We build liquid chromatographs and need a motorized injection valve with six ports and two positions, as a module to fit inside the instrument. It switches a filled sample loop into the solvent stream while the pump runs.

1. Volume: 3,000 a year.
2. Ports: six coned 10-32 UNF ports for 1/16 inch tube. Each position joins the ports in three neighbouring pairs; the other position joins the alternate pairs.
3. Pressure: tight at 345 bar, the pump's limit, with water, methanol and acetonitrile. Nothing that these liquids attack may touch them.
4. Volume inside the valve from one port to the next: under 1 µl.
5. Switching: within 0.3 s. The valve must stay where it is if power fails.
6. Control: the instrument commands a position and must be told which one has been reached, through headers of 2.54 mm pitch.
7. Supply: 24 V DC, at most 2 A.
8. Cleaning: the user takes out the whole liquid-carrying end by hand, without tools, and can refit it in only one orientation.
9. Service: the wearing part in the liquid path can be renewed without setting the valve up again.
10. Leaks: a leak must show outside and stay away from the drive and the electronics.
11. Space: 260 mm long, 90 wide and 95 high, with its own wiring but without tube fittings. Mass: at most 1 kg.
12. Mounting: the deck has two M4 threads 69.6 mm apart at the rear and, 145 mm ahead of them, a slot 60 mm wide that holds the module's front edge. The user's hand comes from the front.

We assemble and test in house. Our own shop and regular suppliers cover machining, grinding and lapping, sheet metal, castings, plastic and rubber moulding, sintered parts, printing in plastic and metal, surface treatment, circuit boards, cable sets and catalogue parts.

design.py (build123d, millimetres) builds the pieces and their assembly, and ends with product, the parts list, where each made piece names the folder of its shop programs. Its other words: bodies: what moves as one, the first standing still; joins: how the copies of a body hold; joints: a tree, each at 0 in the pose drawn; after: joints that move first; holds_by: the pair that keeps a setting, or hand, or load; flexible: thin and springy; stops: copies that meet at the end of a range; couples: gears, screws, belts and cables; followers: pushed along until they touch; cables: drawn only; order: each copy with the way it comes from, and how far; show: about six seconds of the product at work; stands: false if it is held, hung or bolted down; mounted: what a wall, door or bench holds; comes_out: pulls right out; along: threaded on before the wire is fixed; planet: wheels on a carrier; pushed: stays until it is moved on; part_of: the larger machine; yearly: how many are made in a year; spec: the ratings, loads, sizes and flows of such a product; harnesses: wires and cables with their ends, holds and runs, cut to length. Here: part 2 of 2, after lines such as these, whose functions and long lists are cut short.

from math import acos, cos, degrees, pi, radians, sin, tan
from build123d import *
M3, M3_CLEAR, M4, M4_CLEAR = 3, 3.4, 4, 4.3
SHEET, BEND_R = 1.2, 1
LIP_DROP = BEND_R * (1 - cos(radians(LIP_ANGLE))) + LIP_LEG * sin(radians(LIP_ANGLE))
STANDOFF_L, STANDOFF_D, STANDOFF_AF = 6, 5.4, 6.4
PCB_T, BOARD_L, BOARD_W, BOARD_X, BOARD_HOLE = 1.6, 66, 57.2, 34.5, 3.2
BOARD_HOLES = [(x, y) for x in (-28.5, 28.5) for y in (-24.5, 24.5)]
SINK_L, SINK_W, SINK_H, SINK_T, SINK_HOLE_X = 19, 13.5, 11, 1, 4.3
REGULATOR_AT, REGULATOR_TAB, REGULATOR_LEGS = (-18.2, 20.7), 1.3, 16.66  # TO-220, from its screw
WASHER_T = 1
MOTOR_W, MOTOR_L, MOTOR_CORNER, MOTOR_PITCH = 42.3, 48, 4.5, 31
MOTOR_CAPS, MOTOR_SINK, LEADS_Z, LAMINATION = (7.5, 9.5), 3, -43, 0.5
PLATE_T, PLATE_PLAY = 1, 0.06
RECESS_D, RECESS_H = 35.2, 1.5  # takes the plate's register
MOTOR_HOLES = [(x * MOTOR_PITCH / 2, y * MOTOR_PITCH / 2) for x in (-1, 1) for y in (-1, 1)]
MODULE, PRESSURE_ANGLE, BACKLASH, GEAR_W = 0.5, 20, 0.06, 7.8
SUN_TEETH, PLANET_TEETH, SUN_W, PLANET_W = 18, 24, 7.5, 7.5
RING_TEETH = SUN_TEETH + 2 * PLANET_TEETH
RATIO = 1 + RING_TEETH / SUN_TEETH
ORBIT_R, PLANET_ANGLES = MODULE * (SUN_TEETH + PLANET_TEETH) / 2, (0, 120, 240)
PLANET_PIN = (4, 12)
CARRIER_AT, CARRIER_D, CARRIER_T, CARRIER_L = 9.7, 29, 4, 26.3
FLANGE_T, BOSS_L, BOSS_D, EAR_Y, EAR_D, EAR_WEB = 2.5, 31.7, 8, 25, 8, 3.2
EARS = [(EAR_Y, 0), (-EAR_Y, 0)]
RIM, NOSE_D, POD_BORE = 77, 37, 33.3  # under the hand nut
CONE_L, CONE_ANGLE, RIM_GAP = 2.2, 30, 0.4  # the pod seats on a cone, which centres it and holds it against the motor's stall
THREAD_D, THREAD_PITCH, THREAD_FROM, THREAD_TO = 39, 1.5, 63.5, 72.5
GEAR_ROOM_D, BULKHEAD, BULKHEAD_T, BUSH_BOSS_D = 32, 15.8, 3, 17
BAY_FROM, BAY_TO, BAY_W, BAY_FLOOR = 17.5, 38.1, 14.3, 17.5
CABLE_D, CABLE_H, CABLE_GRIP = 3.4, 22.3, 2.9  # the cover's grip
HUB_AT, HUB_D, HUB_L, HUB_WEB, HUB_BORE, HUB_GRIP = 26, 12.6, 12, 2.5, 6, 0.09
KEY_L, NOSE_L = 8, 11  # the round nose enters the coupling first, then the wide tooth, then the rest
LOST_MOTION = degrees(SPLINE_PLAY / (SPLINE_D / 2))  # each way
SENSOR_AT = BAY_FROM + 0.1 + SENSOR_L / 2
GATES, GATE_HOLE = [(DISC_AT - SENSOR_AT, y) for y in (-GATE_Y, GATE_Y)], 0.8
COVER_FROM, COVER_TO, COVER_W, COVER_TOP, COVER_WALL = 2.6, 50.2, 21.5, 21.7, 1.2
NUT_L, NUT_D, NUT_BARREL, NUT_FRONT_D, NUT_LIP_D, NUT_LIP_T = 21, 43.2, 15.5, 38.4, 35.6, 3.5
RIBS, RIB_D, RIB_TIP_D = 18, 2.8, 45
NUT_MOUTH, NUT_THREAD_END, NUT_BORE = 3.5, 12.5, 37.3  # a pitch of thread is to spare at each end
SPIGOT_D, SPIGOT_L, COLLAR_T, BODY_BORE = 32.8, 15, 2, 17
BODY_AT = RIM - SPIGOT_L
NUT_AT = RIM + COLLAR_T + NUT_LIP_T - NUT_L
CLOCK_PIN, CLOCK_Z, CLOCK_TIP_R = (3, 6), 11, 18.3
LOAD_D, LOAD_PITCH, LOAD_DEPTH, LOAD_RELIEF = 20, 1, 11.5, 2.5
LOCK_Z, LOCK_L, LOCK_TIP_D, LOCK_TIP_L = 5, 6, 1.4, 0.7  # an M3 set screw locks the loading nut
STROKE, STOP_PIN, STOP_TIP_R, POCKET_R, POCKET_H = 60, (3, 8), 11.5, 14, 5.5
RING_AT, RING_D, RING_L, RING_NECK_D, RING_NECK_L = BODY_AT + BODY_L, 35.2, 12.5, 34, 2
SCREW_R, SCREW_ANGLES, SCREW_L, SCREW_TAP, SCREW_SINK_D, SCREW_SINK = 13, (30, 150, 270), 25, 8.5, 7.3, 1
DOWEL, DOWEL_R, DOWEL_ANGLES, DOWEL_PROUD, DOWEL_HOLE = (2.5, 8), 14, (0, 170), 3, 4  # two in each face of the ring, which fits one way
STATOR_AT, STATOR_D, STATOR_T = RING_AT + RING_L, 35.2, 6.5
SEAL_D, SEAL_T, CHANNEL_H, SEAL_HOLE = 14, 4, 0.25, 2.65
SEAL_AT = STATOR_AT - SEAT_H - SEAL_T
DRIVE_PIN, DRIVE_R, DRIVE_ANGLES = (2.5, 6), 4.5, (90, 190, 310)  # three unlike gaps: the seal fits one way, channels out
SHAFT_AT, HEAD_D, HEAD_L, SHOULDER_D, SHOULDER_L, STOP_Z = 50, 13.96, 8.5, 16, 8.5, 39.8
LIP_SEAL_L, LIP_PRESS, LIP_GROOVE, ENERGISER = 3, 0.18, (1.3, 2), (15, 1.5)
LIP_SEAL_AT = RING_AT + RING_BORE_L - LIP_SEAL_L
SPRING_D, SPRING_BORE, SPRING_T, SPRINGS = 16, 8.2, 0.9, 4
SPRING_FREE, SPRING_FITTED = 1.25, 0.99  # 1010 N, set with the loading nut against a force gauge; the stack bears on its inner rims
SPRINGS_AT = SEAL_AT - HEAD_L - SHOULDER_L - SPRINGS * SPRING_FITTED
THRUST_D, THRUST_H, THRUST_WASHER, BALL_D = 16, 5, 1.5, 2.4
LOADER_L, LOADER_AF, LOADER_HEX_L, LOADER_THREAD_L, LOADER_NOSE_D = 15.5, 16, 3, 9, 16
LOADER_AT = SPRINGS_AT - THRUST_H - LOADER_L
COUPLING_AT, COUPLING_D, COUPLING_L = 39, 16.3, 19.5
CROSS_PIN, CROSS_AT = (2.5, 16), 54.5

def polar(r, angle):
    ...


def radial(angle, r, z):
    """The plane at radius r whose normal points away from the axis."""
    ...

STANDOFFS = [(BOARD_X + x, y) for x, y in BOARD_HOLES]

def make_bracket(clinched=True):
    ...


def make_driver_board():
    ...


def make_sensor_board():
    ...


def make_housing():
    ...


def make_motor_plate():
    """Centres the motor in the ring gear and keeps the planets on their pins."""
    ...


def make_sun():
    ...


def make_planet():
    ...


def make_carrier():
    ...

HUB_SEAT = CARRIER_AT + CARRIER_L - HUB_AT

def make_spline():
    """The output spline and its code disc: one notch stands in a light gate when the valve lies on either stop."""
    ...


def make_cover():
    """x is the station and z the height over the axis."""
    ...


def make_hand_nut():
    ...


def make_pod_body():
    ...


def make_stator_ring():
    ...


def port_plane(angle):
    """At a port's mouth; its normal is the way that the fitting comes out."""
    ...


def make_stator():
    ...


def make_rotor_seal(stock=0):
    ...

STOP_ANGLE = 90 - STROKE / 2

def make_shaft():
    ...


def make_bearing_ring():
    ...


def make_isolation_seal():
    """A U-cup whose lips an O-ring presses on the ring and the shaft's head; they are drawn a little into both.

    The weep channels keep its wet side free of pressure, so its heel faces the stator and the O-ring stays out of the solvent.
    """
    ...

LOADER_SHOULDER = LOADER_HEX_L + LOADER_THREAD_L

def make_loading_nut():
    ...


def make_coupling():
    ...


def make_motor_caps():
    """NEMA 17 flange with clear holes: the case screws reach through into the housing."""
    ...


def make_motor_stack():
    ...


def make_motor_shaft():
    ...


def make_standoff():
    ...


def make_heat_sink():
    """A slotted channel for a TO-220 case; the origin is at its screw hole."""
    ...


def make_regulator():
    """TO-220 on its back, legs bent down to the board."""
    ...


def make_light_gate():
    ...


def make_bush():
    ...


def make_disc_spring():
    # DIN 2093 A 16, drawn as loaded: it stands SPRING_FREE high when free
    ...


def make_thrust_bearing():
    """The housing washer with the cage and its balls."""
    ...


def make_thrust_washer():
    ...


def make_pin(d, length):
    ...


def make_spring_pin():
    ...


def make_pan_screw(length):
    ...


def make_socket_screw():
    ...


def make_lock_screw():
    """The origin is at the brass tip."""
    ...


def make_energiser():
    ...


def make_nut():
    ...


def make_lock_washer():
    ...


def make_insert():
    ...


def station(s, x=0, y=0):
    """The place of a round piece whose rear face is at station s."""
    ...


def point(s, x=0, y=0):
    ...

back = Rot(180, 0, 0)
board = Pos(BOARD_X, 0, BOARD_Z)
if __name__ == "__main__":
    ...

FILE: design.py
    regulator = board * Pos(*REGULATOR_AT, PCB_T)
    orbit = [polar(ORBIT_R, a) for a in PLANET_ANGLES]
    standoff, washer, insert, short_screw, motor_screw = make_standoff(), make_lock_washer(), make_insert(), make_pan_screw(6), make_pan_screw(50)
    planet, planet_pin, gate, spring = make_planet(), make_pin(*PLANET_PIN), make_light_gate(), make_disc_spring()
    drive_pin, dowel, stator_screw, long_screw = make_pin(*DRIVE_PIN), make_pin(*DOWEL), make_socket_screw(), make_pan_screw(8)
    assembly = Compound(children=[
        Pos(0, 0, LIP_DROP) * make_bracket(),  # Bracket-1
        *[Pos(x, y, LIP_DROP) * standoff for x, y in STANDOFFS],  # Standoff
        board * make_driver_board(),  # Driver board-1
        regulator * make_heat_sink(),  # Heat sink-1
        regulator * Pos(0, 0, SINK_T) * make_regulator(),  # Regulator-1
        regulator * Pos(0, 0, SINK_T + REGULATOR_TAB) * long_screw,  # Regulator screw, thread lock-1
        board * Pos(*REGULATOR_AT) * back * make_nut(),  # Regulator nut-1
        *[board * Pos(x, y, PCB_T) * washer for x, y in BOARD_HOLES],  # Lock washer
        *[board * Pos(x, y, PCB_T + WASHER_T) * short_screw for x, y in BOARD_HOLES],  # Board screw
        station(0) * make_housing(),  # Housing-1
        *[station(0, *at) * back * insert for at in MOTOR_HOLES + EARS],  # Insert
        *[station(BOSS_L, *at) * insert for at in EARS],  # Insert
        *[station(-SHEET, *at) * back * short_screw for at in EARS],  # Ear screw, thread lock
        *[station(BOSS_L + SHEET, *at) * short_screw for at in EARS],  # Ear screw, thread lock
        station(-PLATE_T) * make_motor_caps(),  # Motor-1
        station(-PLATE_T) * make_motor_stack(),  # Motor stack-1
        station(-PLATE_T) * make_motor_shaft(),  # Motor shaft-1
        station(-PLATE_T) * make_motor_plate(),  # Motor plate-1
        *[station(MOTOR_SINK - MOTOR_L - PLATE_T, *at) * back * motor_screw for at in MOTOR_HOLES],  # Motor screw, thread lock
        station(RECESS_H) * make_sun(),  # Sun gear-1
        *[station(RECESS_H + GEAR_W - PLANET_W - 0.1, *at) * Rot(0, 0, 180 / PLANET_TEETH) * planet for at in orbit],  # Planet gear
        *[station(CARRIER_AT + CARRIER_T - PLANET_PIN[1], *at) * planet_pin for at in orbit],  # Planet pin
        station(CARRIER_AT) * make_carrier(),  # Carrier-1
        station(BULKHEAD) * back * make_bush(),  # Bush-1
        station(HUB_AT) * make_spline(),  # Spline-1
        station(HUB_AT + HUB_SEAT + HUB_WEB) * long_screw,  # Spline screw, thread lock-1
        Pos(point(SENSOR_AT, 0, BAY_FLOOR)) * make_sensor_board(),  # Sensor board-1
        *[Pos(point(SENSOR_AT + x, y, BAY_FLOOR)) * gate for x, y in GATES],  # Light gate
        Pos(point(0)) * make_cover(),  # Cover-1
        station(NUT_AT) * make_hand_nut(),  # Hand nut-1
        station(BODY_AT) * make_pod_body(),  # Pod body-1
        station(BODY_AT) * radial(90, CLOCK_TIP_R - CLOCK_PIN[1], CLOCK_Z).location * make_pin(*CLOCK_PIN),  # Clocking pin-1
        station(RING_AT) * make_stator_ring(),  # Stator ring-1
        *[station(s, *polar(DOWEL_R, a)) * dowel for s in (RING_AT - DOWEL_PROUD, STATOR_AT + DOWEL_PROUD - DOWEL[1]) for a in DOWEL_ANGLES],  # Locating pin
        station(STATOR_AT) * make_stator(),  # Stator-1
        *[station(STATOR_AT + STATOR_T - SCREW_SINK, *polar(SCREW_R, a)) * stator_screw for a in SCREW_ANGLES],  # Stator screw
        station(SEAL_AT) * make_rotor_seal(),  # Rotor seal-1
        station(SHAFT_AT) * make_shaft(),  # Shaft-1
        *[station(SEAL_AT - DRIVE_PIN[1] / 2, *polar(DRIVE_R, a)) * drive_pin for a in DRIVE_ANGLES],  # Drive pin
        station(SHAFT_AT) * radial(STOP_ANGLE, STOP_TIP_R - STOP_PIN[1], STOP_Z).location * make_pin(*STOP_PIN),  # Stop pin-1
        station(RING_AT + 0.1) * make_bearing_ring(),  # Bearing ring-1
        station(LIP_SEAL_AT) * make_isolation_seal(),  # Isolation seal-1
        station(LIP_SEAL_AT + LIP_GROOVE[1] / 2) * make_energiser(),  # Seal O-ring-1
        *[station(SPRINGS_AT + (k - 1 + k % 2) * SPRING_FITTED) * Rot(180 * k, 0, 0) * spring for k in range(1, SPRINGS + 1)],  # Disc spring
        station(SPRINGS_AT - THRUST_H) * make_thrust_bearing(),  # Thrust bearing-1
        station(SPRINGS_AT - THRUST_H) * make_thrust_washer(),  # Thrust washer-1
        station(LOADER_AT) * make_loading_nut(),  # Loading nut-1
        station(BODY_AT) * radial(90, LOAD_D / 2, LOCK_Z).location * make_lock_screw(),  # Lock screw-1
        station(COUPLING_AT) * make_coupling(),  # Coupling-1
        station(0) * radial(90, 0, CROSS_AT).location * make_spring_pin(),  # Cross pin-1
    ])


def port(angle):
    """A point just inside a port's mouth."""
    x, y, z = port_plane(angle).offset(-1).origin
    return point(STATOR_AT + z, x, y)


def copies(name, count):
    return [f"{name}-{k + 1}" for k in range(count)]


def put(names, way=None, travel=30):
    names = [names] if isinstance(names, str) else names
    return {"put": names, "from": list(way), "travel": travel} if way else {"put": names}


def made(folder, material, finish, **more):
    return {"folder": folder, "material": material, "finish": finish, **more}


def thread(male, d, pitch, start, end):
    return {"male": male, "d": d, "pitch": pitch, "from": [0, 0, start], "to": [0, 0, end]}


FRONT, REAR, ABOVE, BELOW = (1, 0, 0), (-1, 0, 0), (0, 0, 1), (0, 0, -1)
STOP_WAY = (0, *polar(1, STOP_ANGLE))
HOUSING_THREAD = thread(True, THREAD_D, THREAD_PITCH, THREAD_FROM, THREAD_TO)
NUT_THREAD = thread(False, THREAD_D, THREAD_PITCH, NUT_MOUTH, NUT_THREAD_END)
NUT_OFF, POD_OUT = 360 * 7, 40
LOAD, INJECT = -LOST_MOTION * RATIO, (STROKE + LOST_MOTION) * RATIO  # the motor's angle with the valve on each stop
EAR_SCREWS = copies("Ear screw, thread lock", 4)
MOTOR = "stepper motor NEMA 17, 42 x 48, 8 leads, D shaft 5 x 10, clear holes through caps bonded to the stack, 24 V drive, 1.2 A, 0.45 N m"
THRUST = "thrust ball bearing F8-16M, 8 x 16 x 5"
BLACK = "#2b2b2e plastic"
MOTOR_LEADS = [("A1", "orange"), ("A1", "black-white"), ("B2", "red-white"), ("B1", "yellow-white"), ("A2", "black"), ("A2", "orange-white"), ("B2", "yellow"), ("B1", "red")]
SENSOR_CORES = [("GND>PLUGGED", "purple"), ("CATHODE", "white"), ("GATE_B", "orange"), ("GND", "black"), ("GATE_A", "yellow"), ("+5V", "red")]
ON_NUT = {"grip": "Hand nut-1", "at": point(NUT_AT + NUT_BARREL / 2, RIB_TIP_D / 2), "hold": "Housing-1",
          "by": [["Hand nut-1", "Housing-1"], ["Hand nut-1", "Pod body-1"]], "source": "worked"}
POD_GRIP = RING_AT + RING_L / 2
ON_POD = {"grip": "Stator ring-1", "at": point(POD_GRIP, RING_D / 2), "hold": "Housing-1",
          "by": [["Pod body-1", "Housing-1"], ["Coupling-1", "Spline-1"]], "source": "worked"}
POD_WEIGHT, POD_CENTRE, POD_FRICTION = 2.2, 89, 0.2  # N, the station of its centre of mass, anodised aluminium on PA6-GF30
# The hand carries the pod by its ring; only the spigot's rear edge rests in the bore and drags, and the cone is too steep to stick
POD_DRAG = round(POD_FRICTION * POD_WEIGHT * (POD_GRIP - POD_CENTRE) / (POD_GRIP - BODY_AT), 2)
POD_CURVE = [[0, POD_DRAG], [SPIGOT_L - CONE_L, POD_DRAG], [SPIGOT_L, 0], [POD_OUT, 0]]

product = {
    "name": "Motorized six-port injection valve",
    "yearly": 3000,
    "part_of": "liquid chromatograph",
    "stands": False,
    "mounted": ["Bracket-1"],
    "pieces": {
        "Bracket": made("bracket", "galvanised steel DX51D", "zinc steel", set=True),
        "Driver board": made("driver_board", "FR4", "green plastic"),
        "Sensor board": made("sensor_board", "FR4", "green plastic"),
        "Housing": made("housing", "PA6-GF30", "#3a3a3d plastic", threads=[HOUSING_THREAD]),
        "Motor plate": made("motor_plate", "PA6-GF30", BLACK),
        "Sun gear": made("sun_gear", "stainless steel 303", "stainless steel"),
        "Planet gear": made("planet_gear", "acetal (POM)", "white plastic"),
        "Carrier": made("carrier", "stainless steel 303", "stainless steel"),
        "Spline": made("spline", "PA6-GF30", BLACK),
        "Cover": made("cover", "PC-ABS", BLACK),
        "Hand nut": made("hand_nut", "PA6-GF30", "#353538 plastic", threads=[NUT_THREAD]),
        "Pod body": made("pod_body", "aluminium 6061-T6", "aluminium", threads=[thread(False, LOAD_D, LOAD_PITCH, 0, LOAD_DEPTH)]),
        "Stator ring": made("stator_ring", "aluminium 6061-T6", "black anodised"),
        "Stator": made("stator", "stainless steel 316", "polished stainless steel"),
        "Rotor seal": made("rotor_seal", "PEEK", "#b8a58a plastic"),  # a filled bearing grade
        "Shaft": made("shaft", "stainless steel 303", "stainless steel"),
        "Bearing ring": made("bearing_ring", "acetal (POM)", "white plastic"),
        "Isolation seal": made("isolation_seal", "PTFE", "white plastic", flexible=True),
        "Loading nut": made("loading_nut", "phosphor bronze", "bronze", threads=[thread(True, LOAD_D, LOAD_PITCH, LOADER_HEX_L, LOADER_SHOULDER)]),
        "Coupling": made("coupling", "PA6-GF30", BLACK),
        "Motor": {"bought": MOTOR, "material": "die-cast aluminium", "finish": "black paint", "grams": 60},
        "Motor stack": {"bought": MOTOR, "material": "laminated steel", "finish": "#1e1d1b paint", "grams": 290},
        "Motor shaft": {"bought": MOTOR, "material": "stainless steel 303", "finish": "ground steel", "grams": 9},
        "Regulator": {"bought": "voltage regulator L7805, TO-220, 5 V", "material": "epoxy on copper", "finish": "black plastic", "grams": 2},
        "Heat sink": {"bought": "channel heat sink for TO-220, 19 x 13.5 x 11, 25 K/W", "material": "aluminium", "finish": "black anodised", "grams": 1.6},
        "Light gate": {"bought": "slotted photo-interrupter RPI-352, gap 3, four leads, 20 mA", "material": "PC", "finish": "black plastic", "grams": 0.2},
        "Bush": {"bought": "flanged sintered bush 8 x 12 x 12, flange 16 x 2", "material": "sintered bronze SINT-A50, oil-soaked", "finish": "bronze", "grams": 6.1},
        "Disc spring": {"bought": "disc spring 16 x 8.2 x 0.9, free height 1.25, fitted at 0.99 with 1010 N", "material": "spring steel 51CrV4", "finish": "phosphated, dark grey", "grams": 1.05},
        "Thrust bearing": {"bought": THRUST, "material": "bearing steel 100Cr6", "finish": "ground steel", "grams": 2.4},
        "Thrust washer": {"bought": THRUST, "material": "bearing steel 100Cr6", "finish": "ground steel", "grams": 1.6},
        "Standoff": {"bought": "self-clinching standoff M3 x 6, barrel 5.4, through thread, steel", "material": "zinc steel", "finish": "zinc steel", "grams": 0.8,
                     "threads": [thread(False, M3, 0.5, STANDOFF_L, 0)]},
        "Lock washer": {"bought": "spring lock washer M3, DIN 7980, square section, 3.1 x 5.6 x 1", "material": "zinc steel", "finish": "zinc steel", "grams": 0.1},
        "Cross pin": {"bought": "slotted spring pin ISO 8752 2.5 x 16, heavy duty, 4.38 kN", "material": "spring steel", "finish": "oiled spring steel", "grams": 0.37, "flexible": True},
        "Lock screw": {"bought": "set screw with brass tip M3 x 6, socket 1.5", "material": "steel, 45H", "finish": "blackened steel", "grams": 0.2,
                       "threads": [thread(True, M3, 0.5, LOCK_TIP_L, LOCK_L)]},
        "Seal O-ring": {"bought": "ORING %gx%g" % ENERGISER, "material": "rubber FKM", "finish": "black rubber"},
        "Insert": {"bought": "INSERT M3x5"},
        "Board screw": {"bought": "ISO7045 M3x6"},
        "Ear screw, thread lock": {"bought": "ISO7045 M3x6"},
        "Regulator screw, thread lock": {"bought": "ISO7045 M3x8"},
        "Spline screw, thread lock": {"bought": "ISO7045 M3x8"},
        "Motor screw, thread lock": {"bought": "motor case screw M3 x 50, pan head", "material": "zinc steel", "finish": "zinc steel", "grams": 3,
                                     "threads": [thread(True, M3, 0.5, -35, -50)]},
        "Regulator nut": {"bought": "ISO4032 M3"},
        "Stator screw": {"bought": "ISO4762 M4x25", "finish": "blackened steel"},
        "Stop pin": {"bought": "hardened dowel pin %g m6 x %g, steel, ISO 8734" % STOP_PIN, "material": "hardened steel, 60 HRC", "finish": "ground steel", "grams": 0.44},
        **{name: {"bought": "ISO2338 %gx%g" % size, "material": "stainless steel 303", "finish": "stainless steel"} for name, size in (
            ("Planet pin", PLANET_PIN), ("Clocking pin", CLOCK_PIN), ("Locating pin", DOWEL), ("Drive pin", DRIVE_PIN))},
    },
    "bodies": {
        "frame": ["Bracket-1"],
        "sun": ["Motor shaft-1", "Sun gear-1"],
        "carrier": ["Carrier-1", *copies("Planet pin", 3), "Spline-1", "Spline screw, thread lock-1"],
        **{f"planet {k}": [f"Planet gear-{k}"] for k in (1, 2, 3)},
        "nut": ["Hand nut-1"],
        "pod": ["Pod body-1", "Clocking pin-1", "Stator ring-1", *copies("Locating pin", 4), "Stator-1", *copies("Stator screw", 3),
                "Bearing ring-1", "Isolation seal-1", "Seal O-ring-1", "Thrust bearing-1", "Loading nut-1", "Lock screw-1"],  # the bearing's cage turns at half speed
        "rotor": ["Shaft-1", "Rotor seal-1", *copies("Drive pin", 3), "Stop pin-1", *copies("Disc spring", SPRINGS), "Thrust washer-1", "Coupling-1", "Cross pin-1"],
    },
    "joins": [
        *[[name, "Bracket-1", "press"] for name in copies("Standoff", 4)],  # clinched: the sheet flows into the neck
        *[[name, "Housing-1", "press"] for name in copies("Insert", 8)],  # knurled and set hot
        *[[name, "Carrier-1", "press"] for name in copies("Planet pin", 3)],
        *[[name, "Shaft-1", "press"] for name in copies("Drive pin", 3) + ["Stop pin-1", "Cross pin-1"]],
        *[[name, "Stator ring-1", "press"] for name in copies("Locating pin", 4) + ["Bearing ring-1", "Isolation seal-1"]],
        *[[name, "Sensor board-1", "solder"] for name in copies("Light gate", 2)],
        ["Regulator-1", "Driver board-1", "solder"], ["Sun gear-1", "Motor shaft-1", "press"], ["Cover-1", "Housing-1", "snap"],
        ["Bush-1", "Housing-1", "press"], ["Spline-1", "Carrier-1", "press"], ["Clocking pin-1", "Pod body-1", "press"], ["Cross pin-1", "Coupling-1", "press"],
    ],
    "joints": [
        # The valve's stops end the motor's range; with the pod out it turns all round
        {"name": "motor", "type": "hinge", "on": "frame", "moves": "sun", "at": point(RECESS_H), "axis": FRONT, "range": [LOAD, INJECT]},
        {"name": "output", "type": "hinge", "on": "frame", "moves": "carrier", "at": point(BULKHEAD), "axis": FRONT},
        *[{"name": f"planet {k + 1}", "type": "hinge", "on": "carrier", "moves": f"planet {k + 1}", "at": point(RECESS_H, *polar(ORBIT_R, a)), "axis": FRONT}
          for k, a in enumerate(PLANET_ANGLES)],
        {"name": "nut", "type": "screw", "on": "frame", "moves": "nut", "at": point(THREAD_FROM), "axis": FRONT, "pitch": THREAD_PITCH,
         "range": [0, NUT_OFF], "comes_out": True},  # free after five turns, then lifted off over the stator
        {"name": "pod", "type": "slide", "on": "frame", "moves": "pod", "at": point(RIM), "axis": FRONT, "range": [0, POD_OUT],
         "comes_out": True, "after": {"nut": NUT_OFF}},
        {"name": "valve", "type": "hinge", "on": "pod", "moves": "rotor", "at": point(RING_AT), "axis": FRONT, "range": [0, STROKE],
         "holds_by": ["Rotor seal-1", "Stator-1"]},
    ],
    "couples": [
        {"follows": "output", "drive": "motor", "ratio": 1 / RATIO, "between": ["Planet gear-1", "Sun gear-1"], "planet": True},
        *[{"follows": f"planet {k}", "drive": "motor", "ratio": -RING_TEETH / PLANET_TEETH / RATIO, "between": [f"Planet gear-{k}", "Sun gear-1"], "planet": True}
          for k in (1, 2, 3)],
    ],
    "followers": [{"joint": "valve", "between": ["Coupling-1", "Spline-1"], "pushed": True}],  # a spline with play, which drives both ways
    "stops": [
        {"joint": "valve", "at": 0, "between": ["Stop pin-1", "Pod body-1"]},
        {"joint": "valve", "at": STROKE, "between": ["Stop pin-1", "Pod body-1"]},
        {"joint": "nut", "at": 0, "between": ["Hand nut-1", "Pod body-1"]},
        {"joint": "pod", "at": 0, "between": ["Pod body-1", "Housing-1"]},
    ],
    "order": [
        put(copies("Standoff", 4)), put("Bracket-1", ABOVE),
        {"group": "driver", "steps": [put("Driver board-1"), put("Heat sink-1", ABOVE), put("Regulator-1", ABOVE),
                                      put("Regulator screw, thread lock-1", ABOVE), put("Regulator nut-1", BELOW)]},
        put("@driver", ABOVE, 60), put(copies("Lock washer", 4), ABOVE), put(copies("Board screw", 4), ABOVE),
        {"group": "carrier", "steps": [put("Carrier-1"), put(copies("Planet pin", 3), REAR), put(copies("Planet gear", 3), REAR)]},
        {"group": "motor", "steps": [put(["Motor-1", "Motor stack-1", "Motor shaft-1"]), put("Sun gear-1", FRONT), put("Motor plate-1", FRONT)]},  # the press bears on the shaft's rear end
        {"group": "actuator", "steps": [
            put("Housing-1"), put(copies("Insert", 6), REAR), put(["Insert-7", "Insert-8"], FRONT, 60), put("Bush-1", REAR), put("@carrier", REAR, 40),
            put("Spline-1", FRONT, 60), put("Spline screw, thread lock-1", FRONT, 60), put("@motor", REAR), put(copies("Motor screw, thread lock", 4), REAR, 60)]},
        put("@actuator", ABOVE, 60), put(EAR_SCREWS[:2], REAR), put(EAR_SCREWS[2:], FRONT),
        {"group": "sensor", "steps": [put("Sensor board-1"), put(copies("Light gate", 2), BELOW)]},
        put("@sensor", ABOVE), put("Cover-1", ABOVE),
        {"group": "shaft", "steps": [put("Shaft-1"), put(copies("Drive pin", 3), FRONT), put("Stop pin-1", STOP_WAY)]},
        {"group": "ring", "steps": [put("Stator ring-1"), put(copies("Locating pin", 2), REAR), put(copies("Locating pin", 4)[2:], FRONT),
                                    put("Isolation seal-1", REAR), put("Seal O-ring-1", REAR), put("Bearing ring-1", REAR)]},
        {"group": "pod", "steps": [
            put("Pod body-1"), put("Clocking pin-1", ABOVE), put("@shaft", FRONT, 60), put("@ring", FRONT), put("Rotor seal-1", FRONT), put("Stator-1", FRONT),
            put(copies("Stator screw", 3), FRONT, 40), *[put(name, REAR, 50) for name in copies("Disc spring", SPRINGS)[::-1]],
            put(["Thrust bearing-1", "Thrust washer-1"], REAR, 50), put("Loading nut-1", REAR, 40), put("Lock screw-1", ABOVE),
            put("Coupling-1", REAR), put("Cross pin-1", ABOVE)]},
        put("@pod", FRONT, POD_OUT), put("Hand nut-1", FRONT, 70),  # the pod is turned until its wide tooth, then its pin, drops in
    ],
    "harnesses": [{  # the motor's leads and the sensor cable, each coiled once and tied together
        "name": "Actuator", "after": "@sensor",
        "ends": {"motor": {"on": "Motor-1", "by": "lead", "at": point(LEADS_Z - PLATE_T, 0, MOTOR_W / 2 + 0.6), "out": ABOVE, "row": (0, 1, 0), "pitch": 1.1},
                 "gates": {"board": "Sensor board-1", "ref": "J1"},
                 "jacket": {"by": "strip", "at": [14, 17, 30], "along": [-4, 4, 4]},
                 "drive": {"board": "Driver board-1", "ref": "J4"},
                 "sense": {"board": "Driver board-1", "ref": "J3"}},
        "holds": {"notch": {"by": "Cover-1", "at": point(COVER_FROM + COVER_WALL / 2, 0, CABLE_H), "along": (-5, 0, 1), "after": "Cover-1"},
                  "rear tie": {"at": [20, -10, 40], "along": [3, -2, 0]},
                  "front tie": {"at": [32, -18, 40], "along": [3, -2, 0.5]}},
        "runs": [{"via": ["motor", 122, [64, -4, 75], [53, -7, 80], [42, 4, 81], [22, 19, 62], [8, 15, 50], [9, -2, 41], "rear tie"], "cover": "white ties"},
                 {"via": ["rear tie", 14.5, "front tie"], "cover": "ties"},
                 {"via": ["front tie", 109, [43, -27, 40], [50, -30, 41], [56, -29, 42], [61, -25, 42], [62, -20, 40], [58, -17, 35], [50, -17, 30], [38, -15, 29],
                          [24, -11, 32], [13, -9, 35], [8, -9, 32], "drive"], "cover": "white ties", "dressed": True},
                 ["gates", 13, "notch", 108, [97, -2, 77], [78, -10, 75], [58, -20, 63], [47, -25, 48], "front tie"],
                 {"via": ["rear tie", 193, [13, 4, 42], [14, 22, 49], [22, 27, 61], [34, 23, 73], [47, 9, 76], [57, -8, 67], [57, -15, 50], [48, -14, 34], [35, -6, 25],
                          [22, 8, 24], "jacket"], "dressed": True},
                 ["jacket", 24, [9, 15, 36], "sense"]],
        "wires": [*[[net, f"motor.{k}", f"drive.{k}", "AWG26 " + colour, 0.5] for k, (net, colour) in enumerate(MOTOR_LEADS, 1)],
                  *[[net.split(">")[-1], f"jacket.{k}", f"sense.{k}", "AWG28 " + colour, 0.01] for k, (net, colour) in enumerate(SENSOR_CORES, 1)]],
        "cables": [{"kind": "6xAWG28 cable", "d": CABLE_D, "from": "gates", "to": "jacket",
                    "cores": [[net, str(k), str(k), colour, 0.01] for k, (net, colour) in enumerate(SENSOR_CORES, 1)]}],
    }],
    "show": [
        {"move": {"motor": INJECT}, "seconds": 1}, {"move": {"motor": LOAD}, "seconds": 1}, {"move": {"motor": 0}, "seconds": 0.1},
        {"move": {"nut": NUT_OFF}, "seconds": 1.4}, {"move": {"pod": NOSE_L + 1}, "seconds": 0.6},
        {"move": {"pod": 0}, "seconds": 0.6}, {"move": {"nut": 0}, "seconds": 1.4},
    ],
    "spec": {
        "mates": [["Stator-1", "10-32 port"]],
        "wetted": ["Stator-1", "Rotor seal-1"], "meets": ["water", "methanol", "acetonitrile"], "range_c": [4, 80],
        "bar": 345, "volts": 24, "watts": 30, "grams": 900,
        "work": [{"drive": "motor", "by": "motor", "out": "valve", "travel": STROKE, "newtons": 500, "rated": 380}],  # N mm: the seal's friction, the motor at 1 A
        "loads": [{"in": "Stator-1", "bar": 345}, {"joint": "nut", "newton_metres": 1.5}],
        # One port's two ways; the other two channels switch alike
        "flows": [{"of": "solvent", "bar": 345, "in": port(0), "out": port(STROKE), "open": {"valve": 0}, "shut": {"valve": STROKE}, "bore": CHANNEL_H},
                  {"of": "solvent", "bar": 345, "in": port(0), "out": port(-STROKE), "open": {"valve": STROKE}, "shut": {"valve": 0}, "bore": CHANNEL_H}],
        "acts": [
            {"act": "fitting nut", "mate": "10-32 fitting", "from": 0, "to": 1800, "at": port(0), "hold": "Stator-1", "by": ["ferrule"],
             "curve": [[0, 5], [1650, 10], [1720, 150], [1800, 450]], "source": "worked"},
            {"act": "hand nut off", "joint": "nut", "from": 0, "to": NUT_OFF, **ON_NUT, "curve": [[0, 900], [15, 60], [40, 5], [NUT_OFF, 5]]},
            {"act": "pod out", "joint": "pod", "from": 0, "to": POD_OUT, **ON_POD, "curve": POD_CURVE},
            {"act": "pod in", "joint": "pod", "from": POD_OUT, "to": 0, **ON_POD, "curve": POD_CURVE[::-1]},
            {"act": "hand nut on", "joint": "nut", "from": NUT_OFF, "to": 0, **ON_NUT, "curve": [[NUT_OFF, 5], [40, 5], [15, 100], [0, 1500]]},
        ],
    },
}
